Fabrication shops that arc-weld long frames and tanks find that a robot on a fixed base reaches only part of the seam. They need a floor track: a straight powered axis that carries the robot along the work and is driven as its seventh axis. It is sold bare. The buyer fits his own robot and the external-axis servo motor of his robot's maker.

The track works two shifts amid spatter and grinding dust. People step on it. Stopping the cell to grease by hand is not acceptable. The robot's leads and hoses must follow it, be laid in with plugs on, and keep power apart from signals. Buyers may add a further length later. The cabinet supplies 24 V DC and holds the amplifier and stop circuit.

It is a middle-priced product. The maker is a steel fabricator and machine shop without moulds or press dies. Its gantry mill takes 2,440 mm at one placing; its slideway grinder takes longer work.

| Need | Target or limit |
|---|---|
| Volume | 80 a year |
| Working travel | at least 2,000 mm |
| Length, width overall | 4,200, 1,100 mm |
| Height without motor | 750 mm |
| Robot mounting face | 450 x 500 mm or more, left for the buyer to drill, at most 450 mm above floor |
| Load carried | 500 kg |
| Robot's tilting moment, any direction | 12 kN m |
| Speed | 1.25 m/s, reached within 1 s |
| Repeatability | 0.1 mm |
| Runaway at full speed, loaded | stopped on the track |
| Motor | 3,000 rpm, 6.4 N m, limited to 10; pilot 130, four M10 on 165, shaft 32 x 58 |
| Leads and hoses | up to 20 mm thick, 8 kg/m together |
| Concrete floor | uneven by 10 mm |
| Step on the track | 100 kg |
| Mass | 900 kg |

# The design

**What the robot does to the track**

The tilting moment matters more than the weight. Load and carriage come to about 700 kg, or 6.9 kN, while 12 kN m on rails 500 mm apart puts 24 kN on one rail. Reaching 1.25 m/s in 1 s takes 700 x 1.25 = 875 N. A runaway brings ½ x 700 x 1.25² = 547 J, plus the motor's thrust and its rotor's energy; I allow 800 J.

Could the track stand by its own weight? Over half a width of 0.48 m, 12 kN m needs 12,000 / (0.48 x 9.81) = 2.5 t. Track and load together may weigh 1.4 t, so it is anchored.

**Two beams with the leads between them**

| Choice | Alternative | Why it loses |
|---|---|---|
| Two beams, rails 500 apart | One box beam, rails 250 apart | 48 kN on a rail instead of 24, and no room inside for leads |
| Cable chain in the channel | Chain beside the track | Its 266 mm tray takes the width from 960 to about 1,070 and roofs the studs and anchors |
| Chain radius 185 | Radius 250 | Top of loop at 194 + 500 + 75 = 769 mm, over the limit |
| Beam 180 high | Beam 250 high | Robot face at 477 mm, over the limit |
| Rack and pinion | Ball screw, 25 mm lead | A 40 mm core over 2.8 m whirls near 970 rpm; it must turn at 3,000 |

A rack also grows by adding lengths.

The frame is 3,400 mm long. End plates, caps and buffers take 2 x (10 + 40 + 66) = 232, and the carriage is 778 between strikers. That leaves 2,390 mm between buffers: 2,320 of working travel and 35 spare at each end.

**Carrying the tilt to the floor**

Each beam is a 180 x 100 x 6 tube with feet every 930 mm. Its second moment is about 13 x 10⁶ mm⁴. With 27 kN at mid-span it sags about 0.17 mm; under weight alone, about 0.02. A 100 x 100 x 6 tube would sag four times as much.

At worst one pair of feet carries everything. The studs stand 830 apart, so a moment across the track gives 14.5 kN, plus 3.4 kN of weight. The foot plate, 110 x 25, has a lever of 115 mm to the beam's face: 17.9 x 115 / 11.46 = 180 MPa. A diagonal moment brings it to about 200. S235 yields at about 225, and a margin of 1.1 is too thin under a robot, so the foot plates are of S355: 345 / 200 = 1.7. Their welds have still to be worked out for its repeated swings.

Hollow M30 x 2 studs level the frame. An M12 screw through each ties it to a floor plate, and two M16 anchors hold that plate.

**Keeping one straight line**

Size 30 profile rails carry four long blocks, 450 apart lengthwise. The tilt puts roughly 12 to 18 kN on a block, and the weight adds about 2. I estimate a static safety of at least 2.5, to be confirmed with the rating of the blocks bought.

The near rail is the master. Clamps press it against a ground shoulder, and the rack sits on the other side of the same rib. Two more clamps press its blocks against the shoulder of the master bearer. The far rail is set parallel with a dial gauge.

The pads are in two lengths because of the gantry mill. All seats are then ground in one set-up.

**From the motor to the rack**

A 10:1 planetary gearbox stands upright and turns a 25-tooth, module 3 pinion of 39.8 mm pitch radius. One motor turn is 25 mm, so 3,000 rpm gives 1.25 m/s.

| | Needed | Given |
|---|---|---|
| Force | 875 N | 6.4 x 10 / 0.0398 = 1,610 N before losses |
| Peak output torque | 100 N m | gearbox rated 450 N m |
| Shaft bending at its shoulder | 2.7 kN x 65 mm, plus 0.9 kN of end thrust x 40 mm | at most 34 MPa in a 40 mm shaft |

The gearbox plate slides in slots, and one push screw sets the backlash, 0.04 mm as drawn. The plate draws back 8.5 mm; the teeth are free after 6. Pinion travel of 2,390 mm needs three 1,000 mm racks, which leaves some rack unused at the tail.

**Reaching out between the covers**

Yellow covers roof the rails. The 19 mm deck runs below their flanges, and two 30 mm spacers rise between them to lift the robot plate 13 mm clear. Its face is 407 mm above the floor. Twelve arms, 25 mm thick, are screwed to the outsides of the beams once the carriage is in. They reach in 4 mm above the deck and carry the covers' tops from below. A separate strip roofs the rack. A pump feeds the four blocks and a felt gear running in the rack.

**Leads, switches and stops**

The closed chain has opening lids and a divider: 107 mm for power, 75 for signals and hoses. Leads are tied at both ends, at the carriage to a bar between the sides of the bracket's duct, which unscrews to let plugs through. The track's own earth lead and oil tube run on the power side.

Home and overtravel switches look out of the near beam, with their leads inside the tube. The overtravel switches trip 20 mm before the buffers, which is meant for jogging at 0.25 m/s, to be tested with the buyer's motor brake, and is not enough for full speed. Two buffers at each end take 2 x 520 = 1,040 J.

**Materials and processes for 80 a year**

Saw, laser, brake and mill need no dies of our own.

| Pieces | Material | Process and what it asks |
|---|---|---|
| Beams, cross members | S235 tube | sawn, jig-drilled; vent holes for welding |
| Caps, pads, splice pads, lugs | S235 bar | sawn, welded; seats machined on the frame, with grinding reliefs |
| Foot and floor plates, cover arms, deck, gearbox plate | S235 plate; foot plates S355 | cut, milled, drilled |
| Robot plate | S235 plate | plasma cut, faced on both sides |
| Bearers, spacers, stop blocks, adjuster, lead bar | S235 bar | sawn; all but the last two milled where they seat |
| Covers 3 mm, trays 2 mm, bracket duct and switch cam 4 mm | S235 sheet | laser, folded; inside radius one thickness |
| End plates, strikers, rack guard, switch holders, bracket foot and shelf | S235 | laser cut |
| Studs, pinion spacer and washer | C45 | turned |
| Rail clamps | C45 bar | sawn, milled |
| Rails, racks, gearbox, pinion, chain, buffers, pump, switches | various | bought |

**Assembly, service and lengthening**

1. Weld and stress relieve the frame; rough, grind, drill and paint it.
2. Fit the feet, level, and anchor before the robot goes on.
3. Fit rails, racks, guard, stops, switches, trays and chain.
4. Lower the carriage 9 mm off line, push its shoulder to the blocks, then clamp and screw it.
5. Lower the drive out of mesh, slide it in, and set the backlash at the mesh's widest place along the rack.
6. Fit chain bracket, end plates, pump, cover arms, covers, spacers and robot plate.

For a further length, end plate and stop blocks come off. The caps lie level with the rail seats, and keyed splice pads line up the joint.

**Check against the brief**

| Target | Verdict |
|---|---|
| 80 a year | no dies needed; the hours on mill and grinder for 80 frames have still to be worked out |
| Travel | met, 2,320 mm |
| Length, width, height | met, at most 3,750 x 960 x 640 mm with pump and chain loop |
| Mounting face | met, 520 x 600 at 407 mm |
| 500 kg and 12 kN m | met in beams, with 27,000 x 930 / (4 x 144,000) = 44 MPa of 235, and for a single load in the S355 foot plates, with about 200 of 345 MPa; missed for repeated swings until the foot plates' welds are worked out; block safety and the site's anchors to be confirmed |
| Speed, run-up | met with the stated motor |
| Motor's fit | met; the gearbox's adapter has its pilot and threads, and the hub grips 40 mm of its shaft |
| Repeatability | to be tested; when a point is approached from both sides, backlash at the rack and the gearbox's own play add up. A gearbox with 3 arc minutes brings 0.035 mm, and with 0.08 at the rack that would be 0.115. So the gearbox is bought with no more than 3, and the mesh is set to 0.04 at its widest place along the rack, and must still run free at its tightest: 0.075 mm |
| Runaway | energy met by estimate, 800 of 1,040 J; to be tested, above all the stop blocks' screws: 14 kN acts 52 mm above their seat and pulls each with 14 x 52 / (2 x 20) = 18 kN, perhaps double at the peak, against the 49 kN proof load of an M12 in class 8.8 |
| Leads | bend met for leads allowed nine times their thickness, 185 / 20; some makers ask for ten, so the buyer's must be checked; the divider parts power from signals in the chain, the ties alone beyond it; 8 kg/m on 1.2 m of free chain to be tested; laying in with plugs on is met for plugs up to 66 mm thick, the window in the bracket's shelf; a fixed bar for the ties would stop those over 37, so it unscrews; the buyer's plugs to be measured against the 66 |
| Floor | met, 10 mm down and more up |
| Step | met on the covers by the sum, to be tested. Held at their foot alone, the covers would fail at their free ends at the joint: 981 N x 45 mm = 44 N m where the sheet yields at 16. With the arms, all 981 N on the tip of one gives 981 x 62 / 417 = 146 MPa against about 225. Midway between arms, at most 562 apart, a shoe's load spreads over about 190 mm of flange: 981 x 45 / 285 = 155 MPa against 235. The flange's edge sinks about 4 mm there, and the deck lies 14 below. Between the covers a foot meets the 2 mm rack guard, the tray or the chain, or slips into the 98 mm gap between guard and tray; what these bear must be worked out, and the gap closed beneath the pinion, before release |
| Greasing | pump fitted; interval to be tested |
| Mass | met by estimate, 670 to 740 kg; to be weighed |
| Middle price | not costed; to be done before release |
| Two shifts, spatter, dust | not shown; covers, rack guard and closed chain shield it, but the life of blocks and rack must be worked out and the sealing tested |
| Further length | prepared for; the splice plates, rail and rack for the joint aren't in the model yet and must be drawn |
| 24 V DC | met, 3 x 0.2 A for switches and 0.9 A for the pump; the switch box carries 4 A |

Three points stay open for each buyer. The track is unsafe without its anchors, which must be chosen for the buyer's floor. It has no brake of its own and relies on the motor's, whose torque he must be asked for. Eight sunk M12 screws lie in the robot plate, so the buyer's holes must miss them; his robot's hole pattern isn't in yet.

**Welds without a sum**

The model that follows joins the foot plates to the beams, but has no weld size worked out for the robot's repeated swings. That holds up its release, since people stand beside the robot.

design.py (build123d, millimetres) builds the pieces and their assembly, and ends with product, the parts list, where each made piece names the folder of its shop programs. Its other words: bodies: what moves as one, the first standing still; joins: how the copies of a body hold; joints: a tree, each at 0 in the pose drawn; stops: copies that meet at the end of a range; loops: pins that close a linkage; couples: gears, screws, belts and cables; cables: drawn only; order: each copy with the way it comes from, and how far; show: about six seconds of the product at work; stands: false if it is held, hung or bolted down; mounted: what a wall, door or bench holds; limp: a chain's hinge; in_place: wound, tied or threaded where it sits; carries: the load of its use; yearly: how many are made in a year; spec: the ratings, loads, sizes and flows of such a product; tools: tool points with their payload; unit: two parts of one bought reducer or screw; tolerances: datums, sizes and fits that matter, by piece. Part 1 of 3:

FILE: design.py
"""Seventh-axis floor track for a welding robot: a bare axis, sold without motor and robot."""
import math

from build123d import *


# ---- Frame weldment: x along the track toward the drive end, the rack on the -y side
LENGTH = 3400
END_T = 10
INNER_X = LENGTH / 2 - END_T
CAP_T, CAP_GROOVE = 40, (20, 4)
BEAM_L = 2 * (INNER_X - CAP_T)
BEAM_W, BEAM_H = 100, 180
BEAM_WALL, BEAM_R = 6, 12
BEAM_Y, BEAM_Z = 250, 75
BEAM_TOP = BEAM_Z + BEAM_H
BEAM_IN, BEAM_OUT = BEAM_Y - BEAM_W / 2, BEAM_Y + BEAM_W / 2
JOINT_X = -600  # the covers are parted here; the tray is parted here and as far the other way
CROSS_W, CROSS_WALL, CROSS_R, CROSS_TOP, VENT_D = 80, 5, 10, 192, 5
SPLICE_L, SPLICE_H, SPLICE_T = 175, 120, 15
SPLICE_X, SPLICE_Z = 1590, 160
SPLICE_PITCH, SPLICE_KEY, SPLICE_PIN = (130, 80), (45, 3), 12
LUG_W, LUG_T = 30, 12

# ---- Feet
FOOT_PITCH = 930
FOOT_XS = [k * FOOT_PITCH for k in (-1.5, -0.5, 0.5, 1.5)]
CROSS_XS = [FOOT_XS[0], JOINT_X, 0, -JOINT_X, FOOT_XS[-1]]
STUD_Y = 415
FOOT_W, FOOT_L, FOOT_T, FOOT_NOSE, FOOT_R = 110, 280, 25, 55, 15
FLOOR_L, FLOOR_W, FLOOR_T, FLOOR_R = 250, 130, 20, 6
TONGUE_ROOT, TONGUE_TIP, TONGUE_REACH = FOOT_W, 50, 200  # it ends under the beam
PLATE_EDGE, FINE_EDGE, EDGE_BREAK, SHEET_EDGE = 2, 1, 0.5, 0.3
ANCHOR_D, ANCHOR_PITCH = 18, 200  # for M16 anchors, which are set on site
STUD_D, STUD_PITCH, STUD_L, STUD_LEAD = 30, 2, 113, 1.5
STUD_TIP, STUD_TIP_L, STUD_SEAT, STUD_SEAT_D = 24, 8, 3, 25
STUD_BORE, STUD_HEX, STUD_HEX_BORE, STUD_HEX_L, STUD_SINK = 13, 19, 19.5, 14, 36
LOCK_AF, LOCK_T = 46, 15

# ---- Guides: size 30 profile rails with long square blocks
PAD_L, PAD_T, PAD_STOCK = BEAM_L / 2 - 5, 15, 20  # each pad in two lengths, as much as the gantry table roughs at one placing of the frame
RAIL_PAD_W, RACK_PAD_W, RACK_PAD_IN, RIB_H, RELIEF = 50, 85, 180, 4, (3, 0.5)
SEAT_Z = BEAM_TOP + PAD_T
RAIL_L, RAIL_W, RAIL_H, RAIL_PITCH, RAIL_SCREWS, RAIL_SINK = 3180, 28, 26, 80, 40, 12
RAIL_HALF = [(RAIL_W / 2, 0), (RAIL_W / 2, 7), (10, 11), (10, 15), (RAIL_W / 2, 19), (RAIL_W / 2, 23), (11, RAIL_H)]
RAIL_XS = [(k - (RAIL_SCREWS - 1) / 2) * RAIL_PITCH for k in range(RAIL_SCREWS)]
BRIDGE_RAIL_XS = (-1630, 1630)  # with the hole in each cap: for the 200 mm of rail that bridge the joint to a further length
PLUG_D, PLUG_T, PLUG_TIGHT = 14, 3.5, 0.1
BLOCK_L, BLOCK_BODY, BLOCK_W, BLOCK_H, BLOCK_SKIRT, BLOCK_HOLES, BLOCK_TAP = 120, 93, 60, 45, 6, (60, 40), 10
NIPPLE_L, NIPPLE_Z = 10, 36
CLAMP_L, CLAMP_H, CLAMP_T, CLAMP_Z, CLAMP_HOLE, CLAMP_RELIEF = 30, 16, 8, 3, 6, 1.5
CLAMP_TOE = RACK_PAD_IN + RACK_PAD_W - BEAM_Y - RAIL_W / 2
CLAMP_XS = [s * k * RAIL_PITCH for s in (-1, 1) for k in (1, 3, 5, 9, 11, 13, 15, 17, 19)]

# ---- Rack and pinion: module 3, helical, 10 mm transverse pitch
MODULE, RACK_PITCH, PRESSURE, BACKLASH = 3, 10, 20, 0.04
HELIX = math.acos(math.pi * MODULE / RACK_PITCH)
FACE_PRESSURE = math.atan(math.tan(math.radians(PRESSURE)) / math.cos(HELIX))
RACK_L, RACK_W, RACK_LINE, RACK_HOLE_Y, RACK_SINK, RACK_GAP = 1000, 29, 26, 9, 9, 0.2
RACK_XS = [-1405 + k * RACK_L for k in range(3)]
RACK_HOLES, RACK_PINS = [57.5 + 125 * k for k in range(8)], [30, 960]
BRIDGE_RACK_XS = (-1627.5, -1502.5, 1627.5)  # for the 380 mm of rack that bridge that joint
GUARD_T, GUARD_W, GUARD_IN, GUARD_GAP = 2, 44, 169, 2
POST_Y, POST_H, POST_AF, POST_STUD, POST_TAP, POST_XS = 206, 30, 8, 8, 12, [35 + 310 * k for k in range(4)]
PINION_TEETH, FELT_TEETH, GEAR_W = 25, 18, 30
PINION_R, FELT_R = (teeth * RACK_PITCH / (2 * math.pi) for teeth in (PINION_TEETH, FELT_TEETH))
PINION_HUB, PINION_L = 60, 45
KEY_W, KEY_H, KEY_L, KEY_SINK, KEY_Z = 12, 8, 36, 5, 4  # DIN 6885 A
SLEEVE_D, SLEEVE_BORE, END_WASHER_T, END_THREAD, END_TAP = 50, 40.3, 12, 16, 36  # DIN 332-2 thread of a 40 shaft
AXLE_D, AXLE_AF = 12, 22

# ---- Carriage: x from the robot's first axis, which stands at ROBOT_X
ROBOT_X = 980
BLOCK_XS = (-125, 325)
BEARER_T, LEDGE_W, LEDGE_H, OIL_NOTCH, OIL_REACH = 19, 9, 4, (20, 8), 25
BEARER_Z = SEAT_Z + BLOCK_H
DECK_Z, DECK_T, DECK_L, DECK_W, DECK_R = BEARER_Z + BEARER_T, 19, 880, 580, 5
DECK_TOP = DECK_Z + DECK_T
PLATE_L, PLATE_W, PLATE_T, PLATE_R = 520, 600, 24, 12
DECK_X0 = -PLATE_L / 2
DECK_X1 = DECK_X0 + DECK_L
STRIKE_XS, STRIKER_T, STRIKER_W, STRIKER_H, STRIKER_PITCH = (-209, 569), 12, 70, 50, 28
BEARER_XS, STRIKER_TAP = (STRIKE_XS[0] + STRIKER_T, STRIKE_XS[1] - STRIKER_T), 20
SPACER_W, SPACER_T, SPACER_Y = 90, 30, 172
PLATE_Z = DECK_TOP + SPACER_T
PLATE_PITCH, PLATE_SINK = (400, 66), 13
PLATE_PIN_D, PLATE_PIN_IN, PLATE_PIN_HOLE, PLATE_PIN_SLOT = 10, 10, 13, 14
SPACER_HOLES = [(a * PLATE_PITCH[0] / 2, b * PLATE_PITCH[1] / 2) for a in (-1, 1) for b in (-1, 1)]
PLATE_HOLES = [(x, s * SPACER_Y + y) for s in (-1, 1) for x, y in SPACER_HOLES]
PLATE_PINS = [(0, s * SPACER_Y) for s in (-1, 1)]
BLOCK_TAPS = [(a * BLOCK_HOLES[0] / 2, b * BLOCK_HOLES[1] / 2) for a in (-1, 1) for b in (-1, 1)]
BLOCK_SCREWS = [(middle + x, y) for middle in BLOCK_XS for x, y in BLOCK_TAPS]
NIPPLE_XS = [x + way * (BLOCK_L / 2 + NIPPLE_L) for x, way in zip(BLOCK_XS, (1, -1))]
OIL_XS = [x + way * OIL_REACH for x, way in zip(NIPPLE_XS, (1, -1))]  # where the blocks' oil lines pass under the bearers
BEARER_SCREWS, BEARER_PINS, PIN_D, PIN_TIGHT, DECK_SINK = (85, 530), (-65, 490), 8, 0.03, 11

# ---- Drive: planetary gearbox of the 142 frame, pilot 130 and 4 x M10 on 165 at both faces, shaft 40
DRIVE_X, DRIVE_Y = 495, RACK_LINE + PINION_R - BEAM_IN
MOUNT_L, MOUNT_W, MOUNT_T, MOUNT_R = 205, 148, 15, 5
MOUNT_PITCH, MOUNT_SLOT, SLOT_SHIFT = (174, 102), (22, 11), 2.5
RETREAT = (MOUNT_SLOT[0] - 10) / 2 + SLOT_SHIFT  # how far the pinion draws back out of mesh
GEARBOX_Z = DECK_TOP + MOUNT_T
PILOT_D, PILOT_L, BOLT_CIRCLE = 130, 14, 165
FLANGE_HOLES = [(a * BOLT_CIRCLE / 8 ** 0.5, b * BOLT_CIRCLE / 8 ** 0.5) for a in (-1, 1) for b in (-1, 1)]
GEARBOX_FOOT, GEARBOX_FOOT_T, GEARBOX_D, RING_D, RING_FLATS, ADAPTER_W, ADAPTER_R = 140, 12, 124, 142, 130, 150, 22
RING_Z, NECK_Z, NECK_H, ADAPTER_Z, MOTOR_Z, ADAPTER_SINK = 57, 104, 7, 125, 182, 35
HUB_D, HUB_TOP, HUB_BORE_L, HUB_SLIT, SEAL_LIP = 64, MOTOR_Z - 18, 42, 28, 47.5
HUB_SCREW_X, HUB_SCREW_Y, HUB_SCREW_Z = 23, 11, HUB_TOP - HUB_SLIT / 2
SHAFT_D, SHAFT_L, SHOULDER, MOTOR_SHAFT = 40, 97, 18, 32
SLEEVE_L = GEARBOX_Z - SHOULDER - SEAT_Z - PINION_L
SUN, PLANET, RING, SUN_SHIFT, STAGE_Z, STAGE_W = 12, 48, 108, 0.3, 60, 25  # module 1
PLANET_R, PLANET_PIN, RATIO = (SUN + PLANET) / 2, 14, 1 + RING / SUN
TAPER, TAPER_ZS, BALL, BALL_Z, SEAL, RUNNING = (50, 80, 20), (-4, 28), (35, 62, 14), 100, (50, 72, 6), 0.04
OPENING, OPENING_R, OPENING_SHIFT = (140, 146), 8, 3
FELT_X, FELT_Y = 405, RACK_LINE + FELT_R - BEAM_IN
ADJUSTER, ADJUSTER_Y, ADJUSTER_HOLD, ADJUSTER_PUSH_Z, PUSH_L = (170, 16, 20), -43, 120, 9, 35

# ---- Covers, end plates, stops
COVER_T, COVER_Y, COVER_TOP, COVER_LOW, COVER_FLANGE, COVER_GAP = 3, 325, 370, 243, 90, 2
COVER_IN = COVER_Y - COVER_T
COVER_SCREW_Z, COVER_EDGE = BEAM_TOP + LUG_T / 2, 22
CAP_X = INNER_X - CAP_T / 2
COVER_TOP_YS = (252, 294)
COVER_SPANS = {"short": (-INNER_X, JOINT_X - COVER_GAP / 2), "long": (JOINT_X + COVER_GAP / 2, INNER_X)}
COVER_XS = {"short": [-CAP_X + k * (JOINT_X - COVER_EDGE + CAP_X) / 2 for k in range(3)],
            "long": [CAP_X - k * (CAP_X - JOINT_X - COVER_EDGE) / 4 for k in range(5)]}
ARM_XS = COVER_XS["short"][1:] + COVER_XS["long"][1:]
ARM_W, ARM_T, ARM_TIP, ARM_LOW, ARM_SCREW_ZS = 25, 10, 238, 180, (195, 225)  # the screws lie below the cover's edge
END_SCREW_Y, END_SCREW_ZS, END_HOLE_D, EAR_R = 245, (110, 215), 12, 8
SLOT_Y, SLOT_Z, SLOT, SLOT_LEAD_Y = -210, 302, (35, 10), -199
STOP_W, STOP_TOP, STOP_SCREW_YS, STOP_SINK, STOP_TAP, TENON = 80, COVER_TOP - COVER_T, (236, 278), 13, 32, (19.9, 3.5)
BUFFER_D, BUFFER_L, BUFFER_NOSE, BUFFER_NECK, BUFFER_BORE, BUFFER_STUD, BUFFER_Y, BUFFER_Z = 70, 66, 44, 8, 22, 18, 258, 322
BUFFER_X = BEAM_L / 2 - BUFFER_L
STROKE = (-BUFFER_X - ROBOT_X - STRIKE_XS[0], BUFFER_X - ROBOT_X - STRIKE_XS[1])  # from buffer to buffer
OVERTRAVEL = 35

# ---- Cable chain, its tray and its bracket
CHAIN_Y, CHAIN_W, CHAIN_H, LOOP_X = 62, 210, 75, 1695
LINK_PITCH, LINK_PIN, LINK_PLAY = 96, 20, 0.3  # the single links of the chain
LINK_BEND, LINK_STOP = 30, 32  # the loop is hung a little wider than its least radius
LINK_IN, LINK_LAP, LID_Z, LID_T, DIVIDER_Y = 92.4, 98.7, 31, 3, 16
CHAIN_R = LINK_PITCH / 2 / math.sin(math.radians(LINK_BEND / 2))
LOOP_LINKS, ROLLING_LINKS, LYING_LINKS = 180 // LINK_BEND, 13, 21
FIXED_PIN_X = LOOP_X - (ROLLING_LINKS + LYING_LINKS) * LINK_PITCH
CHAIN_END_L, CHAIN_END_IN, CHAIN_END_SINK = 110, 89, 6.5
CHAIN_END_HOLES = [(x, y) for x in (55, 85) for y in (-97, 97)]  # from the pin
COMB_X, COMB_TOP, COMB_T, COMB_PITCH = -48, -7, 6, 15.5
TRAY_T, TRAY_W, TRAY_H, TRAY_LIP, TRAY_GAP = 2, 236, 108, 15, 6
TRAY_SPANS = {"end": (TRAY_T - INNER_X, JOINT_X - TRAY_GAP / 2), "middle": (JOINT_X + TRAY_GAP / 2, -JOINT_X - TRAY_GAP / 2)}
TRAY_PITCH = (40, 120)
TRAY_SCREWS = [(x + s * TRAY_PITCH[0] / 2, s * TRAY_PITCH[1] / 2) for x in CROSS_XS for s in (-1, 1)]
CLINCH_D = 8.7
CHAIN_Z = CROSS_TOP + TRAY_T + CHAIN_H / 2
UPPER_Z = CHAIN_Z + 2 * CHAIN_R
BRACKET_T, BRACKET_FOOT, BRACKET_X = 6, (105, 192), 557
BRACKET_PITCH, OIL_HOLE, OIL_HOLE_AT, BOND_HOLE, BOND_AT = (36, 110), 12, (18, -73), 20, (18, 0)
BRACKET_SCREWS = [(a * BRACKET_PITCH[0] / 2 - 4, b * BRACKET_PITCH[1] / 2) for a in (-1, 1) for b in (-1, 1)]
DUCT_T, DUCT_W, DUCT_RUN, DUCT_LEAN = 4, 180, 80, 27
LEAN = math.radians(DUCT_LEAN)
DUCT_Z, SHELF_Z = DECK_TOP + BRACKET_T, UPPER_Z - CHAIN_H / 2 - BRACKET_T
DUCT_L, DUCT_D = (SHELF_Z - DUCT_Z) / math.cos(LEAN), DUCT_RUN * math.cos(LEAN)
DUCT_OUTLINE = [(0, 0), (DUCT_L - 2 * DUCT_T * math.tan(LEAN), 0), (DUCT_L - 2 * DUCT_T * math.tan(LEAN), 2 * DUCT_T), (DUCT_L - DUCT_D * math.tan(LEAN), DUCT_D),
                (-DUCT_D * math.tan(LEAN), DUCT_D), (-4 * DUCT_T * math.tan(LEAN), 4 * DUCT_T), (0, 2 * DUCT_T)]  # along the slope, up the side
TIE_HOLE, TIE_XS, SIDE_TIE_XS, SIDE_TIE_DROP = 7, (32, 88, 144), (-2, 38, 120, 160), 14
SHELF, SHELF_X, WINDOW, WINDOW_X = (100, 220), -62, (66, 164), -59  # from the last pin of the chain
LEAD_BAR, LEAD_BAR_X, LEAD_BAR_Z, LEAD_BAR_TAP = 12, 188, 47, 14  # its place is in the duct; the cables are tied to it

# ---- Earth, switches and oil
EARTH_Y, OIL_Y, OIL_Z = -62, -78, 20  # from the chain's middle
BOND_X, TERMINAL_X, GROMMET_X, BOND_Z = -1620, -1585, -1470, 110  # on the near beam: the carriage's earth, the cabinet's earth, the switch leads
TOOTHED_T, TAG_T, TAG_L, BARREL_D = 0.7, 1.2, 22, 8
CAM_X, CAM_L, CAM_T, CAM_FLANGE, CAM_PITCH, CAM_SCREW, CAM_LOW = 120, 60, 4, 34, 36, 22, 200
SWITCH_Y, SWITCH_Z, SWITCH_L, SWITCH_GAP, SWITCH_LEAD = -167, 212, 55, 2, 15
CAM_Y, CAM_H = SWITCH_Y + SWITCH_GAP + CAM_T / 2, DECK_Z - CAM_LOW
SWITCH_XS = [ROBOT_X + CAM_X + x for x in (STROKE[0] + OVERTRAVEL - SWITCH_LEAD - CAM_L / 2, 0, SWITCH_LEAD + CAM_L / 2)]  # tail limit, home, head limit
HOLDER_T, HOLDER_W, HOLDER_H, HOLDER_SCREWS, HOLDER_HOLE, WALL_HOLE, LEAD_HOLE = 5, 40, 60, (-21, 21), 12.5, 24, 14
BOX, BOX_X, BOX_Z, BOX_PITCH, BOX_PORTS, PORT_L = (126, 18, 30), -1540, 215, 110, (-36, -12, 12, 36), 14
PUMP_Y, PUMP_Z, PUMP_PITCH, PUMP_BODY, PUMP_EAR = -150, 264, (126, 132), (110, 84, 200), 3
PUMP_PLUG, PUMP_OUTLET, PUMP_REACH = (-75, -1, SLOT_Z - PUMP_Z), (-75, 1, CHAIN_Z + OIL_Z - PUMP_Z), 48  # x, side, z
PUMP_HOLES = [(a * PUMP_PITCH[0] / 2, b * PUMP_PITCH[1] / 2) for a in (-1, 1) for b in (-1, 1)]
MANIFOLD, MANIFOLD_X, MANIFOLD_Y, MANIFOLD_PITCH, MANIFOLD_SLOT = (24, 90, 16), 355, -60, 76, (60, 18)
MANIFOLD_PORTS = [9 * (k - 2.5) for k in range(6)]
CLIP_T, CLIP_W, CLIP_REACH, CLIP_DROP = 1.5, 10, 10, 3.5
CLIP_RUNS = {(1, -1): [(250, -110, 235), (OIL_XS[1], -180, 270)], (0, -1): [(200, -55, 180), (0, -80, 225), (OIL_XS[0], -180, 270)],
             (0, 1): [(200, 0, 155), (0, 100, 140)], (1, 1): [(240, 90, 110)]}  # block and side: x, y and heading of each clip on its oil line
CLIPS = [Location((x, y, 0), (0, 0, heading)) for run in CLIP_RUNS.values() for x, y, heading in run]
CLIP_SCREWS = [tuple((clip * Location((0, CLIP_REACH))).position)[:2] for clip in CLIPS]

# ---- Screws: coarse pitch and clearance hole
PITCH = {4: 0.7, 5: 0.8, 6: 1, 8: 1.25, 10: 1.5, 12: 1.75, 16: 2}
CLEAR = {4: 4.5, 5: 5.5, 6: 6.6, 8: 9, 10: 11, 12: 13.5, 16: 17.5}
SINK_D = {6: 11, 8: 15, 12: 20}
ON_Z = (Align.CENTER, Align.CENTER, Align.MIN)
UP, DOWN = (0, 0, 1), (0, 0, -1)


def facing(origin, way, x_dir=None):
    """The place of a round part whose +z points that way."""
    return Location(Plane(origin, x_dir=x_dir, z_dir=way))


def cornered(corners):
    """A polygon of (x, y, radius) corners."""
    with BuildSketch() as outline:
        Polygon(*[c[:2] for c in corners], align=None)
        for x, y, radius in corners:
            if radius:
                fillet(outline.vertices().sort_by_distance((x, y, 0))[0], radius)
    return outline.sketch


def folded(points, thickness):
    """Section of a sheet along its middle line; the inside radius is one thickness."""
    with BuildLine() as line:
        FilletPolyline(*points, radius=1.5 * thickness)
    with BuildSketch() as section:
        make_face(line.wire().offset_2d(thickness / 2, side=Side.BOTH, closed=True).edges())
        for end, before in ((points[0], points[1]), (points[-1], points[-2])):
            way = (Vector(end) - Vector(before)).normalized()
            with Locations(Vector(end) + way * thickness):
                Rectangle(2 * thickness, 2 * thickness, mode=Mode.SUBTRACT)
    return section.sketch


def cut_edges(strip, thickness):
    """The edges of a folded strip along x that the laser leaves: those of its two ends and of its two narrow sides, without the corners between them."""
    ends = strip.faces().filter_by(Axis.X)
    sides = [face for face in strip.faces() - ends if math.isclose(face.edges().sort_by(SortBy.LENGTH)[0].length, thickness, abs_tol=0.01)]
    return [edge for face in (*ends, *sides) for edge in face.edges() if not math.isclose(edge.length, thickness, abs_tol=0.01)]


def toothed(teeth, radius, tip, root, pressure, thickness):
    """Outline of an involute gear with one tooth on +x; thickness is measured on the pitch circle."""
    base = radius * math.cos(pressure)
    involute = lambda r: math.tan(math.acos(base / r)) - math.acos(base / r)
    half = lambda r: thickness / (2 * radius) + involute(radius) - involute(max(r, base))
    start = max(base, root)
    radii = [start + (tip - start) * (k / 5) ** 1.5 for k in range(6)]
    polar = lambda r, a: (r * math.cos(a), r * math.sin(a))
    step = 2 * math.pi / teeth
    with BuildLine() as tooth:
        for side in (-1, 1):
            Spline(*[polar(r, side * half(r)) for r in radii])
            if root < base:
                Line(polar(root, side * half(base)), polar(base, side * half(base)))
        ThreePointArc(polar(tip, -half(tip)), (tip, 0), polar(tip, half(tip)))
        ThreePointArc(polar(root, half(root)), polar(root, step / 2), polar(root, step - half(root)))
    return Face(Wire([edge.rotate(Axis.Z, 360 * k / teeth) for k in range(teeth) for edge in tooth.edges()]))


def spur(teeth, shift, addendum=1, dedendum=1.25, play=0.05):
    """Outline of a wheel of the planetary stage, module 1."""
    angle, radius = math.radians(PRESSURE), teeth / 2
    return toothed(teeth, radius, radius + shift + addendum, radius + shift - dedendum, angle, math.pi / 2 + 2 * shift * math.tan(angle) - play)


def helical(teeth, radius):
    """Left-hand teeth that run in the rack."""
    outline = toothed(teeth, radius, radius + MODULE, radius - 1.25 * MODULE, FACE_PRESSURE, RACK_PITCH / 2 - BACKLASH)
    return Solid.extrude_linear_with_rotation(outline, (0, 0, 0), (0, 0, GEAR_W), -math.degrees(GEAR_W * math.tan(HELIX) / radius))


# ======== Frame weldment, MAG welded in a jig, stress relieved, then machined
# All seats and shoulders of rails and rack are roughed with stock and then ground in one set-up of the whole frame, on a slideway grinder:
# straight and level within 0.03 a metre, and parallel within 0.03.

# Thread or size, x, height; in the far beam they only vent the tube
BEAM_TAPS = ([(6, x, SWITCH_Z + z) for x in SWITCH_XS for z in HOLDER_SCREWS]
             + [(4, BOX_X + s * BOX_PITCH / 2, BOX_Z) for s in (-1, 1)] + [(6, x, BOND_Z) for x in (BOND_X, TERMINAL_X)])
BEAM_HOLES = [(WALL_HOLE, x, SWITCH_Z) for x in SWITCH_XS] + [(WALL_HOLE, GROMMET_X, BOND_Z)]


def make_beam():
    with BuildPart() as p:
        with BuildSketch(Plane.YZ):
            RectangleRounded(BEAM_W, BEAM_H, BEAM_R)
            RectangleRounded(BEAM_W - 2 * BEAM_WALL, BEAM_H - 2 * BEAM_WALL, BEAM_R - BEAM_WALL, mode=Mode.SUBTRACT)
        extrude(amount=BEAM_L / 2, both=True)
        for d, x, z in BEAM_TAPS + BEAM_HOLES:
            with Locations(facing((x, BEAM_W / 2, z - BEAM_Z - BEAM_H / 2), (0, 1, 0))):
                Hole(d / 2, BEAM_WALL + 1)
        with Locations(*[facing((x, -BEAM_W / 2, z - BEAM_Z - BEAM_H / 2), (0, -1, 0)) for x in ARM_XS for z in ARM_SCREW_ZS]):
            Hole(6 / 2, BEAM_WALL + 1)
    return p.part


CROSS_HOLES = [(s * TRAY_PITCH[0] / 2, CHAIN_Y + s * TRAY_PITCH[1] / 2) for s in (-1, 1)]


def make_cross_member():
    with BuildPart() as p:
        with BuildSketch(Plane.XZ):
            RectangleRounded(CROSS_W, CROSS_W, CROSS_R)
            RectangleRounded(CROSS_W - 2 * CROSS_WALL, CROSS_W - 2 * CROSS_WALL, CROSS_R - CROSS_WALL, mode=Mode.SUBTRACT)
        extrude(amount=BEAM_IN, both=True)
        with Locations(*[(x, y, CROSS_W / 2) for x, y in CROSS_HOLES]):
            Hole(5 / 2, CROSS_WALL + 1)
        with Locations(facing((0, 0, -CROSS_W / 2), DOWN)):
            Hole(VENT_D / 2, CROSS_WALL + 1)  # lets the air out in welding and in the furnace
    return p.part


# In the cap and the stop block, x is the distance from the track's middle and y the height above the floor.
TAP_M5, CAP_RAIL_TAP = 12, 20  # depths of blind threads
GROOVE_Z = SEAT_Z - CAP_GROOVE[1]
ON_Y = (Align.CENTER, Align.MIN, Align.CENTER)


def make_beam_cap():
    """Closes the tube and ends level with the rail's seat, so that rail and carriage can run on over it"""
    with BuildPart() as p:
        with Locations((BEAM_Y, BEAM_Z)):
            Box(BEAM_W, SEAT_Z - BEAM_Z, CAP_T, align=ON_Y)
        with Locations((BEAM_Y, GROOVE_Z)):
            Box(BEAM_W, CAP_GROOVE[1], CAP_GROOVE[0], align=ON_Y, mode=Mode.SUBTRACT)
        with Locations(*[(END_SCREW_Y, z) for z in END_SCREW_ZS]):
            Hole(10 / 2)
        with Locations(*[facing((x, GROOVE_Z, 0), (0, 1, 0)) for x in STOP_SCREW_YS]):
            Hole(12 / 2, STOP_TAP)
        with Locations(facing((BEAM_Y, GROOVE_Z, 0), (0, 1, 0))):
            Hole(8 / 2, CAP_RAIL_TAP)
    return p.part


def make_stop_block():
    """Carries a buffer and the cover's end; its tenon takes the blow. It is screwed on, and moves to the new end when the track is lengthened"""
    middle = BEAM_OUT - STOP_W / 2
    with BuildPart() as p:
        with Locations((middle, SEAT_Z)):
            Box(STOP_W, STOP_TOP - SEAT_Z, CAP_T, align=ON_Y)
        with Locations((middle, SEAT_Z - TENON[1])):
            Box(STOP_W, TENON[1], TENON[0], align=ON_Y)
        with Locations(*[facing((x, STOP_TOP, 0), (0, 1, 0)) for x in STOP_SCREW_YS]):
            CounterBoreHole(CLEAR[12] / 2, SINK_D[12] / 2, STOP_SINK)
        with Locations(*[facing((x, STOP_TOP, 0), (0, 1, 0)) for x in COVER_TOP_YS]):
            Hole(5 / 2, TAP_M5)
        with Locations((BUFFER_Y, BUFFER_Z)):
            Hole(12 / 2)
    return p.part


FOOT_OUTLINE = [(-FOOT_W / 2, -FOOT_NOSE, FOOT_R), (FOOT_W / 2, -FOOT_NOSE, FOOT_R), (FOOT_W / 2, FOOT_L - FOOT_NOSE, FOOT_R), (-FOOT_W / 2, FOOT_L - FOOT_NOSE, FOOT_R)]


def make_foot_plate():
    with BuildPart() as p:
        extrude(cornered(FOOT_OUTLINE), amount=FOOT_T)
        chamfer(p.faces().sort_by(Axis.Z)[-1].edges(), PLATE_EDGE)
        chamfer(p.faces().sort_by(Axis.Z)[0].edges(), EDGE_BREAK)
        Hole(STUD_D / 2)
    return p.part


def make_splice_pad():
    """A keyed plate screwed over two of these joins a further length of track, once end plate and stop blocks are off; plate, rail and rack for the joint come with that length."""
    with BuildPart() as p:
        Box(SPLICE_L, SPLICE_H, SPLICE_T, align=ON_Z)
        with Locations((0, 0, SPLICE_T - SPLICE_KEY[1])):
            Box(SPLICE_L, *SPLICE_KEY, align=ON_Z, mode=Mode.SUBTRACT)
        with GridLocations(*SPLICE_PITCH, 2, 2):
            Hole(12 / 2)
        Hole(SPLICE_PIN / 2)
    return p.part


def make_end_lug():
    """Stands on the side of a cap."""
    with BuildPart() as p:
        Box(LUG_W, LUG_T, COVER_IN - BEAM_OUT, align=(Align.CENTER, Align.CENTER, Align.MAX))
        Hole(5 / 2, TAP_M5)
    return p.part


RACK_PAD_EDGES = (BEAM_Y - RACK_PAD_IN - RACK_PAD_W, BEAM_Y - RACK_PAD_IN)  # y from the rail's middle
RIB_EDGES = (RAIL_W / 2, BEAM_Y - BEAM_IN)
RACK_HOLE_AT, POST_AT = RIB_EDGES[1] + RACK_HOLE_Y, BEAM_Y - POST_Y
RACK_SCREW_XS, RACK_PIN_XS, GUARD_POST_XS = ([a + x for a in RACK_XS for x in xs] for xs in (RACK_HOLES, RACK_PINS, POST_XS))


def on_pad(xs, middle):
    return sorted(x - middle for x in xs if abs(x - middle) < PAD_L / 2)


def rack_pad_holes(middle):
    """Rail screws, rack screws, rack dowels, clamp screws and guard posts of the pad whose middle lies there."""
    return [on_pad(xs, middle) for xs in ([*RAIL_XS, *BRIDGE_RAIL_XS], [*RACK_SCREW_XS, *BRIDGE_RACK_XS], RACK_PIN_XS, CLAMP_XS, GUARD_POST_XS)]


PAD_HOLES = rack_pad_holes(-PAD_L / 2)[0]


def make_rack_pad(middle):
    """Seats the master rail and the rack on the two sides of one rib"""
    rail, screws, pins, clamps, posts = rack_pad_holes(middle)
    with BuildPart() as p:
        with Locations((0, sum(RACK_PAD_EDGES) / 2)):
            Box(PAD_L, RACK_PAD_W, PAD_T, align=ON_Z)
        with Locations((0, sum(RIB_EDGES) / 2, PAD_T)):
            Box(PAD_L, RIB_EDGES[1] - RIB_EDGES[0], RIB_H, align=ON_Z)
        with Locations(*[(0, y + side * RELIEF[0] / 2, PAD_T - RELIEF[1]) for y, side in zip(RIB_EDGES, (-1, 1))]):  # the grinding wheel runs out here
            Box(PAD_L, *RELIEF, align=ON_Z, mode=Mode.SUBTRACT)
        with Locations(*[(x, 0) for x in rail], *[(x, RACK_HOLE_AT) for x in screws]):
            Hole(8 / 2)
        with Locations(*[(x, RACK_HOLE_AT) for x in pins]):
            Hole((PIN_D - PIN_TIGHT) / 2)
        with Locations(*[facing((x, RACK_PAD_EDGES[0], CLAMP_Z + CLAMP_HOLE), (0, -1, 0)) for x in clamps], *[(x, POST_AT, PAD_T + RIB_H) for x in posts]):
            Hole(5 / 2, TAP_M5)
    return p.part


def make_tail_rack_pad():
    return make_rack_pad(-PAD_L / 2)


def make_head_rack_pad():
    return make_rack_pad(PAD_L / 2)


def make_rail_pad():
    """Seats the second rail, which is set parallel with a dial gauge; the drive end has the same one, turned end for end"""
    with BuildPart() as p:
        Box(PAD_L, RAIL_PAD_W, PAD_T, align=ON_Z)
        with Locations(*[(x, 0) for x in PAD_HOLES]):
            Hole(8 / 2)
    return p.part


# ======== Feet

FLOOR_HALF = [(FLOOR_L / 2, -FLOOR_W / 2), (FLOOR_L / 2, FLOOR_W / 2), (TONGUE_ROOT / 2, FLOOR_W / 2), (TONGUE_TIP / 2, TONGUE_REACH)]
FLOOR_OUTLINE = [(x, y, FLOOR_R) for x, y in FLOOR_HALF] + [(-x, y, FLOOR_R) for x, y in FLOOR_HALF[::-1]]


def make_floor_plate():
    """A tee: the anchors go through its bar, and its tongue runs in under the foot plate, so that it doesn't rock about the line of the anchors."""
    with BuildPart() as p:
        extrude(cornered(FLOOR_OUTLINE), amount=FLOOR_T)
        chamfer(p.faces().sort_by(Axis.Z)[-1].edges(), PLATE_EDGE)
        with GridLocations(ANCHOR_PITCH, 0, 2, 1):
            Hole(ANCHOR_D / 2)
        with Locations((0, 0, FLOOR_T)):
            CounterBoreHole(12 / 2, STUD_SEAT_D / 2, STUD_SEAT)
    return p.part


def make_levelling_stud():
    """A hollow jack screw, turned by its hexagon socket; a screw through it ties it to the floor plate."""
    r, tip, lead = STUD_D / 2, STUD_TIP / 2, STUD_LEAD
    with BuildPart() as p:
        with BuildSketch(Plane.XZ):
            Polygon((0, 0), (tip - EDGE_BREAK, 0), (tip, EDGE_BREAK), (tip, STUD_TIP_L), (r - lead, STUD_TIP_L), (r, STUD_TIP_L + lead),
                    (r, STUD_L - lead), (r - lead, STUD_L), (0, STUD_L), align=None)
        revolve(axis=Axis.Z)
        with Locations((0, 0, STUD_L)):
            CounterBoreHole(STUD_BORE / 2, STUD_HEX_BORE / 2, STUD_SINK)
        with BuildSketch(Plane.XY.offset(STUD_L)):
            RegularPolygon(STUD_HEX / 2, 6, major_radius=False)
        extrude(amount=-STUD_HEX_L, mode=Mode.SUBTRACT)
    return p.part


# ======== Guides and rack

def rail_section(play=0):
    return [(y + play, z + play * (z == RAIL_H)) for y, z in RAIL_HALF] + [(-y - play, z + play * (z == RAIL_H)) for y, z in RAIL_HALF[::-1]]


def make_guide_rail():
    with BuildPart() as p:
        with BuildSketch(Plane.YZ):
            Polygon(*rail_section(), align=None)
        extrude(amount=RAIL_L / 2, both=True)
        with Locations(*[(x, 0, RAIL_H) for x in RAIL_XS]):
            CounterBoreHole(CLEAR[8] / 2, PLUG_D / 2, RAIL_SINK, RAIL_H)
    return p.part


def make_rail_plug():
    with BuildPart() as p:
        Cylinder((PLUG_D + PLUG_TIGHT) / 2, PLUG_T, align=ON_Z)
    return p.part


def make_guide_block():
    with BuildPart() as p:
        with Locations((0, 0, BLOCK_SKIRT)):
            Box(BLOCK_BODY, BLOCK_W, BLOCK_H - BLOCK_SKIRT, align=ON_Z)
            Box(BLOCK_L, BLOCK_W - 2, BLOCK_H - BLOCK_SKIRT - 1, align=ON_Z)  # ball returns and scrapers
        with Locations(facing((BLOCK_L / 2, 0, NIPPLE_Z), (1, 0, 0))):
            Cylinder(4, NIPPLE_L, align=ON_Z)
        with BuildSketch(Plane.YZ):
            Polygon(*rail_section(0.03), align=None)
        extrude(amount=BLOCK_L, both=True, mode=Mode.SUBTRACT)
        with Locations((0, 0, BLOCK_H)), GridLocations(*BLOCK_HOLES, 2, 2):
            Hole(8 / 2, BLOCK_TAP)
    return p.part


CLAMP_LANDS = (2, PAD_T - CLAMP_Z + 0.5)  # where the heel ends and the toe begins


def make_rail_clamp():
    """Its heel stands on the edge of the pad or the master bearer, and its toe presses the rail or a block against the shoulder"""
    heel, toe = CLAMP_LANDS
    with BuildPart() as p:
        with BuildSketch(Plane.YZ):
            Polygon((0, 0), (CLAMP_H, 0), (CLAMP_H, CLAMP_T + CLAMP_TOE), (toe, CLAMP_T + CLAMP_TOE), (toe, CLAMP_T - CLAMP_RELIEF),
                    (heel, CLAMP_T - CLAMP_RELIEF), (heel, CLAMP_T), (0, CLAMP_T), align=None)
        extrude(amount=CLAMP_L / 2, both=True)
        with Locations((0, CLAMP_HOLE)):
            Hole(CLEAR[5] / 2)
    return p.part


def make_rack():
    """Right-hand teeth toward +y; the ends follow the teeth, so that lengths join in pitch."""
    slope, tip, root = math.tan(FACE_PRESSURE), RACK_LINE + MODULE, RACK_LINE - 1.25 * MODULE
    half = lambda y: RACK_PITCH / 4 - (y - RACK_LINE) * slope
    teeth = [((k + 0.5) * RACK_PITCH + side * half(y), y) for k in range(RACK_L // RACK_PITCH) for side, y in ((-1, root), (-1, tip), (1, tip), (1, root))]
    with BuildPart() as p:
        with BuildSketch():
            Polygon((0, 0), (RACK_L - RACK_GAP, 0), (RACK_L - RACK_GAP, root), *teeth[::-1], (0, root), align=None)
        extrude(amount=RACK_W / math.cos(HELIX), dir=(-math.sin(HELIX), 0, math.cos(HELIX)))
        with Locations(*[(x, RACK_HOLE_Y, RACK_W) for x in RACK_HOLES]):
            CounterBoreHole(10 / 2, SINK_D[8] / 2, RACK_SINK, RACK_W)
        with Locations(*[(x, RACK_HOLE_Y, RACK_W) for x in RACK_PINS]):
            Hole(PIN_D / 2, RACK_W)
    return p.part


def make_rack_set():
    rack = make_rack()
    return Part([Pos(X=x) * rack.solid() for x in RACK_XS])


GUARD_Z = SEAT_Z + RIB_H + POST_H


def make_rack_guard():
    """Roofs one length of rack against spatter. Pinion and felt gear run under its edge, and the deck over it"""
    with BuildPart() as p:
        with BuildSketch():
            with Locations((RACK_L / 2, -GUARD_IN - GUARD_W / 2)):
                RectangleRounded(RACK_L - GUARD_GAP, GUARD_W, 2)
        extrude(amount=GUARD_T)
        chamfer(p.edges().filter_by(Plane.XY), SHEET_EDGE)
        with Locations(*[(x, -POST_Y) for x in POST_XS]):
            Hole(CLEAR[5] / 2)
    return p.part


def make_guard_post():
    with BuildPart() as p:
        with BuildSketch():
            RegularPolygon(POST_AF / 2, 6, major_radius=False)
        extrude(amount=POST_H)
        with Locations((0, 0, -POST_STUD)):
            Cylinder(5 / 2, POST_STUD, align=ON_Z)
        with Locations((0, 0, POST_H)):
            Hole(5 / 2, POST_TAP)
    return p.part


# ======== Covers, end plates, tray

COVER_SECTION = [(COVER_T / 2 - COVER_Y, COVER_LOW), (COVER_T / 2 - COVER_Y, COVER_TOP - COVER_T / 2), (COVER_FLANGE - COVER_Y, COVER_TOP - COVER_T / 2)]


def make_cover(which):
    """Drawn for the near side; the far side has the same two, turned end for end."""
    x0, x1 = COVER_SPANS[which]
    with BuildPart() as p:
        extrude(Plane.YZ.offset(x0) * folded(COVER_SECTION, COVER_T), amount=x1 - x0, dir=(1, 0, 0))
        chamfer(cut_edges(p.part, COVER_T), SHEET_EDGE)
        with Locations(*[facing((x, -COVER_Y, COVER_SCREW_Z), (0, -1, 0)) for x in COVER_XS[which]], *[(COVER_XS[which][0], -y, COVER_TOP) for y in COVER_TOP_YS]):
            Hole(CLEAR[6] / 2, 2 * COVER_T)
    return p.part


def make_short_cover():
    return make_cover("short")


def make_long_cover():
    return make_cover("long")


ARM_OUTLINE = [(-COVER_IN, ARM_LOW, 2), (-BEAM_OUT, ARM_LOW, 2), (-BEAM_OUT, STOP_TOP - ARM_T, 5), (-ARM_TIP, STOP_TOP - ARM_T, 2),
               (-ARM_TIP, STOP_TOP, 2), (-COVER_IN, STOP_TOP, 5)]


def make_cover_arm():
    """Carries the cover's top from below, over the deck. It is screwed to the beam from outside once the carriage is in"""
    with BuildPart() as p:
        extrude(Plane.YZ.offset(-ARM_W / 2) * cornered(ARM_OUTLINE), amount=ARM_W, dir=(1, 0, 0))
        chamfer(p.edges().filter_by(Plane.YZ), EDGE_BREAK)
        with Locations(*[facing((0, -COVER_IN, z), (0, -1, 0)) for z in ARM_SCREW_ZS]):
            Hole(CLEAR[6] / 2, COVER_IN - BEAM_OUT)
        with Locations(facing((0, -COVER_IN, COVER_SCREW_Z), (0, -1, 0))):
            Hole(5 / 2, TAP_M5)
    return p.part


NOTCH = (CHAIN_Y - TRAY_W / 2, CHAIN_Y + TRAY_W / 2)
END_OUTLINE = [(-BEAM_OUT, BEAM_Z, 2), (BEAM_OUT, BEAM_Z, 2), (BEAM_OUT, COVER_LOW, 0), (COVER_Y, COVER_LOW, 2), (COVER_Y, COVER_TOP, 4),
               (NOTCH[1], COVER_TOP, EAR_R), (NOTCH[1], CROSS_TOP, 2), (NOTCH[0], CROSS_TOP, 2), (NOTCH[0], COVER_TOP, EAR_R),
               (-COVER_Y, COVER_TOP, 4), (-COVER_Y, COVER_LOW, 2), (-BEAM_OUT, COVER_LOW, 0)]
END_HOLES = [(s * END_SCREW_Y, z) for s in (-1, 1) for z in END_SCREW_ZS]


def make_end_plate():
    """The same at both ends: the notch lets the chain out, the small holes and the slot serve the oil pump."""
    with BuildPart() as p:
        extrude(cornered(END_OUTLINE), amount=END_T)
        chamfer(p.edges().filter_by(Plane.XY), SHEET_EDGE)
        with BuildSketch():
            with Locations((SLOT_Y, SLOT_Z)):
                SlotOverall(*SLOT)
        extrude(amount=END_T, mode=Mode.SUBTRACT)
        with Locations(*END_HOLES):
            Hole(END_HOLE_D / 2)
        with Locations(*[(PUMP_Y + y, PUMP_Z + z) for y, z in PUMP_HOLES]):
            Hole(6 / 2)
    return p.part


TRAY_HALF = [(TRAY_W / 2 - TRAY_T / 2, TRAY_T / 2), (TRAY_W / 2 - TRAY_T / 2, TRAY_H - TRAY_T / 2), (TRAY_W / 2 + TRAY_LIP, TRAY_H - TRAY_T / 2)]
TRAY_SECTION = [(-y, z) for y, z in TRAY_HALF[::-1]] + TRAY_HALF
FIXED_END_HOLES = [(FIXED_PIN_X - x, y) for x, y in CHAIN_END_HOLES]


def tray_holes(which):
    x0, x1 = TRAY_SPANS[which]
    return [(x, y, d) for spots, d in ((TRAY_SCREWS, CLEAR[6]), (FIXED_END_HOLES, CLINCH_D)) for x, y in spots if x0 < x < x1]


def make_tray(which):
    x0, x1 = TRAY_SPANS[which]
    with BuildPart() as p:
        extrude(Plane.YZ.offset(x0) * folded(TRAY_SECTION, TRAY_T), amount=x1 - x0, dir=(1, 0, 0))
        chamfer(cut_edges(p.part, TRAY_T), SHEET_EDGE)
        for x, y, d in tray_holes(which):
            with Locations((x, y, TRAY_T)):
                Hole(d / 2, TRAY_T)
    return p.part


def make_end_tray():
    """Drawn for the tail, where it holds the chain's fixed end; the drive end has the same one, turned end for end."""
    return make_tray("end")


def make_middle_tray():
    return make_tray("middle")


def make_buffer():
    """A hollow barrel of elastomer on its screw; it swells to 86 across as it is squeezed."""
    nose, bore = BUFFER_NOSE / 2, BUFFER_BORE / 2
    with BuildPart() as p:
        with BuildSketch(Plane.XZ):
            with BuildLine():
                Polyline((nose, BUFFER_L - BUFFER_NECK), (nose, BUFFER_L), (bore, BUFFER_L), (bore, 2 * BUFFER_NECK), (0, 2 * BUFFER_NECK),
                         (0, -BUFFER_STUD), (12 / 2, -BUFFER_STUD), (12 / 2, 0), (nose, 0), (nose, BUFFER_NECK))
                ThreePointArc((nose, BUFFER_NECK), (BUFFER_D / 2, BUFFER_L / 2), (nose, BUFFER_L - BUFFER_NECK))
            make_face()
        revolve(axis=Axis.Z)
    return p.part


# ======== Carriage

MOUNT_HOLES = [(a * MOUNT_PITCH[0] / 2, b * MOUNT_PITCH[1] / 2) for a in (-1, 1) for b in (-1, 1)]
MOUNT_SLOTS = [(x, y - SLOT_SHIFT) for x, y in MOUNT_HOLES]
DECK_SUNK = [(x, s * BEAM_Y + y) for s in (-1, 1) for x, y in BLOCK_SCREWS + [(x, 0) for x in BEARER_SCREWS]]
DECK_PINS = [(x, s * BEAM_Y) for s in (-1, 1) for x in BEARER_PINS]
DECK_OIL, DECK_BOND = ((BRACKET_X + x, CHAIN_Y + y) for x, y in (OIL_HOLE_AT, BOND_AT))
DECK_HOLE = 18
TABLE_HOLES = [*[(x, s * SPACER_Y) for x in (-230, 160) for s in (-1, 1)], (583, -135), (590, 135)]  # sunk screws hold it here while it is faced
DECK_TAPS = {12: PLATE_HOLES,
             10: [(DRIVE_X + x, DRIVE_Y + y) for x, y in MOUNT_HOLES] + [(FELT_X, FELT_Y)],
             8: [(DRIVE_X + s * ADJUSTER_HOLD / 2, ADJUSTER_Y) for s in (-1, 1)] + [(BRACKET_X + x, CHAIN_Y + y) for x, y in BRACKET_SCREWS],
             6: [(CAM_X + s * CAM_PITCH / 2, CAM_Y + CAM_SCREW) for s in (-1, 1)] + [DECK_BOND],
             5: [(MANIFOLD_X, MANIFOLD_Y + s * MANIFOLD_PITCH / 2) for s in (-1, 1)] + CLIP_SCREWS}
DECK_NOTCH_XS, DECK_NOTCH_Y = (BEARER_XS[0] + 2, BEARER_XS[1] - 2), SPACER_Y + SPACER_W / 2  # the corners make way for strikers and buffers
DECK_HALF = [(DECK_X1, DECK_NOTCH_Y), (DECK_NOTCH_XS[1], DECK_NOTCH_Y), (DECK_NOTCH_XS[1], DECK_W / 2), (DECK_NOTCH_XS[0], DECK_W / 2), (DECK_NOTCH_XS[0], DECK_NOTCH_Y), (DECK_X0, DECK_NOTCH_Y)]
DECK_OUTLINE = [(x, y, DECK_R) for x, y in DECK_HALF] + [(x, -y, DECK_R) for x, y in DECK_HALF[::-1]]


def make_deck():
    with BuildPart() as p:
        with BuildSketch():
            add(cornered(DECK_OUTLINE))
            with Locations((DRIVE_X, DRIVE_Y + OPENING_SHIFT)):
                RectangleRounded(*OPENING, OPENING_R, mode=Mode.SUBTRACT)
            with Locations((MANIFOLD_X, MANIFOLD_Y)):
                SlotOverall(*MANIFOLD_SLOT, rotation=90, mode=Mode.SUBTRACT)
        extrude(amount=DECK_T)
        chamfer([edge for face in p.faces().filter_by(Axis.Z) for edge in face.outer_wire().edges()], EDGE_BREAK)
        with Locations(*[(x, y, DECK_T) for x, y in DECK_SUNK]):
            CounterBoreHole(CLEAR[8] / 2, SINK_D[8] / 2, DECK_SINK)
        for d, spots in (*DECK_TAPS.items(), (PIN_D, DECK_PINS), (PLATE_PIN_D - PIN_TIGHT, PLATE_PINS), (DECK_HOLE, [DECK_OIL, *TABLE_HOLES])):
            with Locations(*spots):
                Hole(d / 2)
    return p.part


STRIKER_YS, SUNK_HEAD = [s * STRIKER_PITCH / 2 for s in (-1, 1)], 2.24 * 8
MASTER_EDGES, BEARER_CLAMP_Z = (-BLOCK_W / 2 - CLAMP_TOE, BLOCK_W / 2 + LEDGE_W), PAD_T - CLAMP_Z


def striker_taps(side):
    """(x, y, way out) of the holes in the ends of the bearer on that side."""
    return [(x, side * (BUFFER_Y - BEAM_Y) + y, way) for x, way in zip(BEARER_XS, (-1, 1)) for y in STRIKER_YS]


def bearer_bar(edges, side):
    """Lies on two blocks, stiffens the deck's overhang and backs the strikers"""
    with BuildPart() as p:
        with Locations((sum(BEARER_XS) / 2, sum(edges) / 2)):
            Box(BEARER_XS[1] - BEARER_XS[0], edges[1] - edges[0], BEARER_T, align=ON_Z)
        for d, spots in ((CLEAR[8], BLOCK_SCREWS), (8, [(x, 0) for x in BEARER_SCREWS]), (PIN_D - PIN_TIGHT, [(x, 0) for x in BEARER_PINS])):
            with Locations(*spots):
                Hole(d / 2)
        with Locations(*[facing((x, y, BEARER_T / 2), (way, 0, 0)) for x, y, way in striker_taps(side)]):
            Hole(8 / 2, STRIKER_TAP)
    return p.part


def make_bearer():
    return bearer_bar((-BLOCK_W / 2, BLOCK_W / 2), 1)


def make_master_bearer():
    """Its shoulder takes the sides of the master rail's blocks, and so carries that rail's line into the deck"""
    with BuildPart() as p:
        add(bearer_bar(MASTER_EDGES, -1))
        with Locations((sum(BEARER_XS) / 2, MASTER_EDGES[1] - LEDGE_W / 2, -LEDGE_H)):
            Box(BEARER_XS[1] - BEARER_XS[0], LEDGE_W, LEDGE_H, align=ON_Z)
        with Locations(*[(x, 0, -LEDGE_H) for x in OIL_XS]):  # the oil lines come in here, over the rack guard
            Box(OIL_NOTCH[0], 2 * BLOCK_W, LEDGE_H + OIL_NOTCH[1], align=ON_Z, mode=Mode.SUBTRACT)
        with Locations(*[facing((x, MASTER_EDGES[0], BEARER_CLAMP_Z - CLAMP_HOLE), (0, -1, 0)) for x in BLOCK_XS]):
            Hole(5 / 2, TAP_M5)
    return p.part


def make_striker():
    """Meets the whole nose of its buffer"""
    with BuildPart() as p:
        with BuildSketch():
            RectangleRounded(STRIKER_W, STRIKER_H, 4)
        extrude(amount=STRIKER_T)
        with Locations(*[(x, 0, STRIKER_T) for x in STRIKER_YS]):
            CounterSinkHole(CLEAR[8] / 2, SUNK_HEAD / 2, counter_sink_angle=90)
    return p.part


def make_spacer():
    """Lifts the robot plate over the covers."""
    with BuildPart() as p:
        Box(PLATE_L, SPACER_W, SPACER_T, align=ON_Z)
        chamfer(p.edges().filter_by(Plane.XY), EDGE_BREAK)
        with Locations(*SPACER_HOLES):
            Hole(CLEAR[12] / 2)
        Hole(PLATE_PIN_D / 2)
    return p.part

def make_robot_plate():
    """Left blank: it is drilled to the foot of the buyer's robot. One dowel finds a hole in its underside, the other a slot."""
    with BuildPart() as p:
        with BuildSketch():
            RectangleRounded(PLATE_L, PLATE_W, PLATE_R)
        extrude(amount=PLATE_T)
        chamfer(p.faces().sort_by(Axis.Z)[-1].edges(), FINE_EDGE)
        chamfer(p.faces().sort_by(Axis.Z)[0].edges(), EDGE_BREAK)
        with Locations(*[(x, y, PLATE_T) for x, y in PLATE_HOLES]):
            CounterBoreHole(CLEAR[12] / 2, SINK_D[12] / 2, PLATE_SINK)
        chamfer(p.edges(Select.LAST).group_by(Axis.Z)[-1], EDGE_BREAK)
        with BuildSketch():
            with Locations(PLATE_PINS[0]):
                Circle(PLATE_PIN_D / 2)
            with Locations(PLATE_PINS[1]):
                SlotOverall(PLATE_PIN_SLOT, PLATE_PIN_D, rotation=90)
        extrude(amount=PLATE_PIN_HOLE, mode=Mode.SUBTRACT)
        chamfer(p.edges(Select.LAST).group_by(Axis.Z)[0], EDGE_BREAK)
    return p.part


def make_gearbox_plate():
    """Slides toward the rack in its slots. The bore takes the 130 pilot of a 142-frame gearbox."""
    with BuildPart() as p:
        with BuildSketch():
            RectangleRounded(MOUNT_L, MOUNT_W, MOUNT_R)
            Circle(PILOT_D / 2, mode=Mode.SUBTRACT)
            with Locations(*MOUNT_SLOTS):
                SlotOverall(*MOUNT_SLOT, rotation=90, mode=Mode.SUBTRACT)
        extrude(amount=MOUNT_T)
        chamfer(p.faces().sort_by(Axis.Z)[-1].edges().sort_by(SortBy.LENGTH)[-1], FINE_EDGE)
        with Locations(*FLANGE_HOLES):
            Hole(CLEAR[10] / 2)
    return p.part


def make_mesh_adjuster():
    """Its push screw stands in line with the pinion and sets the backlash"""
    with BuildPart() as p:
        Box(*ADJUSTER, align=ON_Z)
        with GridLocations(ADJUSTER_HOLD, 0, 2, 1):
            Hole(CLEAR[8] / 2)
        with Locations(facing((0, 0, ADJUSTER_PUSH_Z), (0, 1, 0))):
            Hole(8 / 2)
    return p.part


def make_ring(outside, bore, length, edge=EDGE_BREAK):
    with BuildPart() as p:
        Cylinder(outside / 2, length, align=ON_Z)
        Hole(bore / 2)
        chamfer(p.edges().filter_by(GeomType.CIRCLE), edge)
    return p.part


def make_pinion_spacer():
    return make_ring(SLEEVE_D, SLEEVE_BORE, SLEEVE_L)


def make_pinion_washer():
    return make_ring(SLEEVE_D, CLEAR[END_THREAD], END_WASHER_T)


def make_pinion():
    with BuildPart() as p:
        add(helical(PINION_TEETH, PINION_R))
        with Locations((0, 0, GEAR_W)):
            Cylinder(PINION_HUB / 2, PINION_L - GEAR_W, align=ON_Z)
        with BuildSketch():
            Circle(SHAFT_D / 2)
            Rectangle(SHAFT_D / 2 + KEY_H - KEY_SINK + 0.3, KEY_W, align=(Align.MIN, Align.CENTER))
        extrude(amount=PINION_L, mode=Mode.SUBTRACT)
    return p.part


def make_pinion_key():
    with BuildPart() as p:
        with BuildSketch(Plane.YZ):
            SlotOverall(KEY_L, KEY_W, rotation=90)
        extrude(amount=KEY_H)
    return p.part


def make_felt_gear():
    with BuildPart() as p:
        add(helical(FELT_TEETH, FELT_R))
        Hole(AXLE_D / 2 + RUNNING)
    return p.part


def make_felt_axle():
    """Oil enters at its hexagon and leaves inside the felt."""
    drop = DECK_Z - SEAT_Z
    with BuildPart() as p:
        with BuildSketch():
            RegularPolygon(AXLE_AF / 2, 6, major_radius=False)
        extrude(amount=GEAR_W + 0.2 - drop)
        with Locations((0, 0, -drop - 3.2)):
            Cylinder(AXLE_D / 2, drop, align=ON_Z)
            Cylinder(AXLE_AF / 2, 3, align=ON_Z)
        Cylinder(10 / 2, 15, align=ON_Z)
        with Locations(facing((0, 0, -15), (0, 1, 0))):
            Cylinder(4, AXLE_AF / 2 + 8, align=ON_Z)
    return p.part


# ======== The bought gearbox

def make_gearbox_housing():
    with BuildPart() as p:
        with BuildSketch():
            RectangleRounded(GEARBOX_FOOT, GEARBOX_FOOT, 10)
        extrude(amount=GEARBOX_FOOT_T)
        Cylinder(GEARBOX_D / 2, RING_Z, align=ON_Z)
        with Locations((0, 0, -PILOT_L)):
            Cylinder(PILOT_D / 2 - 0.02, PILOT_L, align=ON_Z)
        chamfer(p.faces().sort_by(Axis.Z)[0].edges(), 1)
        low, high = TAPER_ZS
        for d, z0, z1 in ((SEAL[1], -PILOT_L, RING_Z), (TAPER[1], low, low + TAPER[2]), (TAPER[1], high, RING_Z), (RING - 2, high + TAPER[2], RING_Z)):
            with Locations((0, 0, z0)):
                Cylinder(d / 2, z1 - z0, align=ON_Z, mode=Mode.SUBTRACT)
        with Locations(*FLANGE_HOLES):
            Hole(CLEAR[10] / 2)
    return p.part


def make_gearbox_seal():
    """A radial shaft seal; its lip is drawn as it stands free."""
    inside, outside, width = SEAL[0] / 2 + 1.5, SEAL[1] / 2, SEAL[2]
    with BuildPart() as p:
        with BuildSketch(Plane.XZ):
            Polygon((inside, 0), (outside, 0), (outside, width), (outside - 2, width), (outside - 2, 2), (inside + 2, 2), (inside + 2, width), (inside, width),
                    (SEAL_LIP / 2, width - 1), (SEAL_LIP / 2, width - 2), align=None)
        revolve(axis=Axis.Z)
    return p.part


def make_gearbox_ring_gear():
    with BuildPart() as p:
        with BuildSketch(Plane.XY.offset(RING_Z)):
            Circle(RING_D / 2)
            Rectangle(RING_FLATS, RING_FLATS, mode=Mode.INTERSECT)
        extrude(amount=ADAPTER_Z - RING_Z)
        with BuildSketch(Plane.XY.offset(NECK_Z)):  # a groove between eight ribs
            Circle(RING_D)
            Circle(RING / 2, mode=Mode.SUBTRACT)
            with PolarLocations(0, 4, 22.5, 180):
                Rectangle(2 * RING_D, 12, mode=Mode.SUBTRACT)
        extrude(amount=NECK_H, mode=Mode.SUBTRACT)
        extrude(Plane.XY.offset(RING_Z) * Rot(Z=180 / RING) * spur(RING, -SUN_SHIFT, 1.25, 0.9, -0.05), amount=STAGE_Z + STAGE_W + 2 - RING_Z, dir=UP, mode=Mode.SUBTRACT)
        for d, z0, z1 in ((RING + 4, STAGE_Z + STAGE_W + 1, BALL_Z - 4), (BALL[1] - 8, RING_Z, ADAPTER_Z), (BALL[1], BALL_Z, BALL_Z + BALL[2])):
            with Locations((0, 0, z0)):
                Cylinder(d / 2, z1 - z0, align=ON_Z, mode=Mode.SUBTRACT)
    return p.part
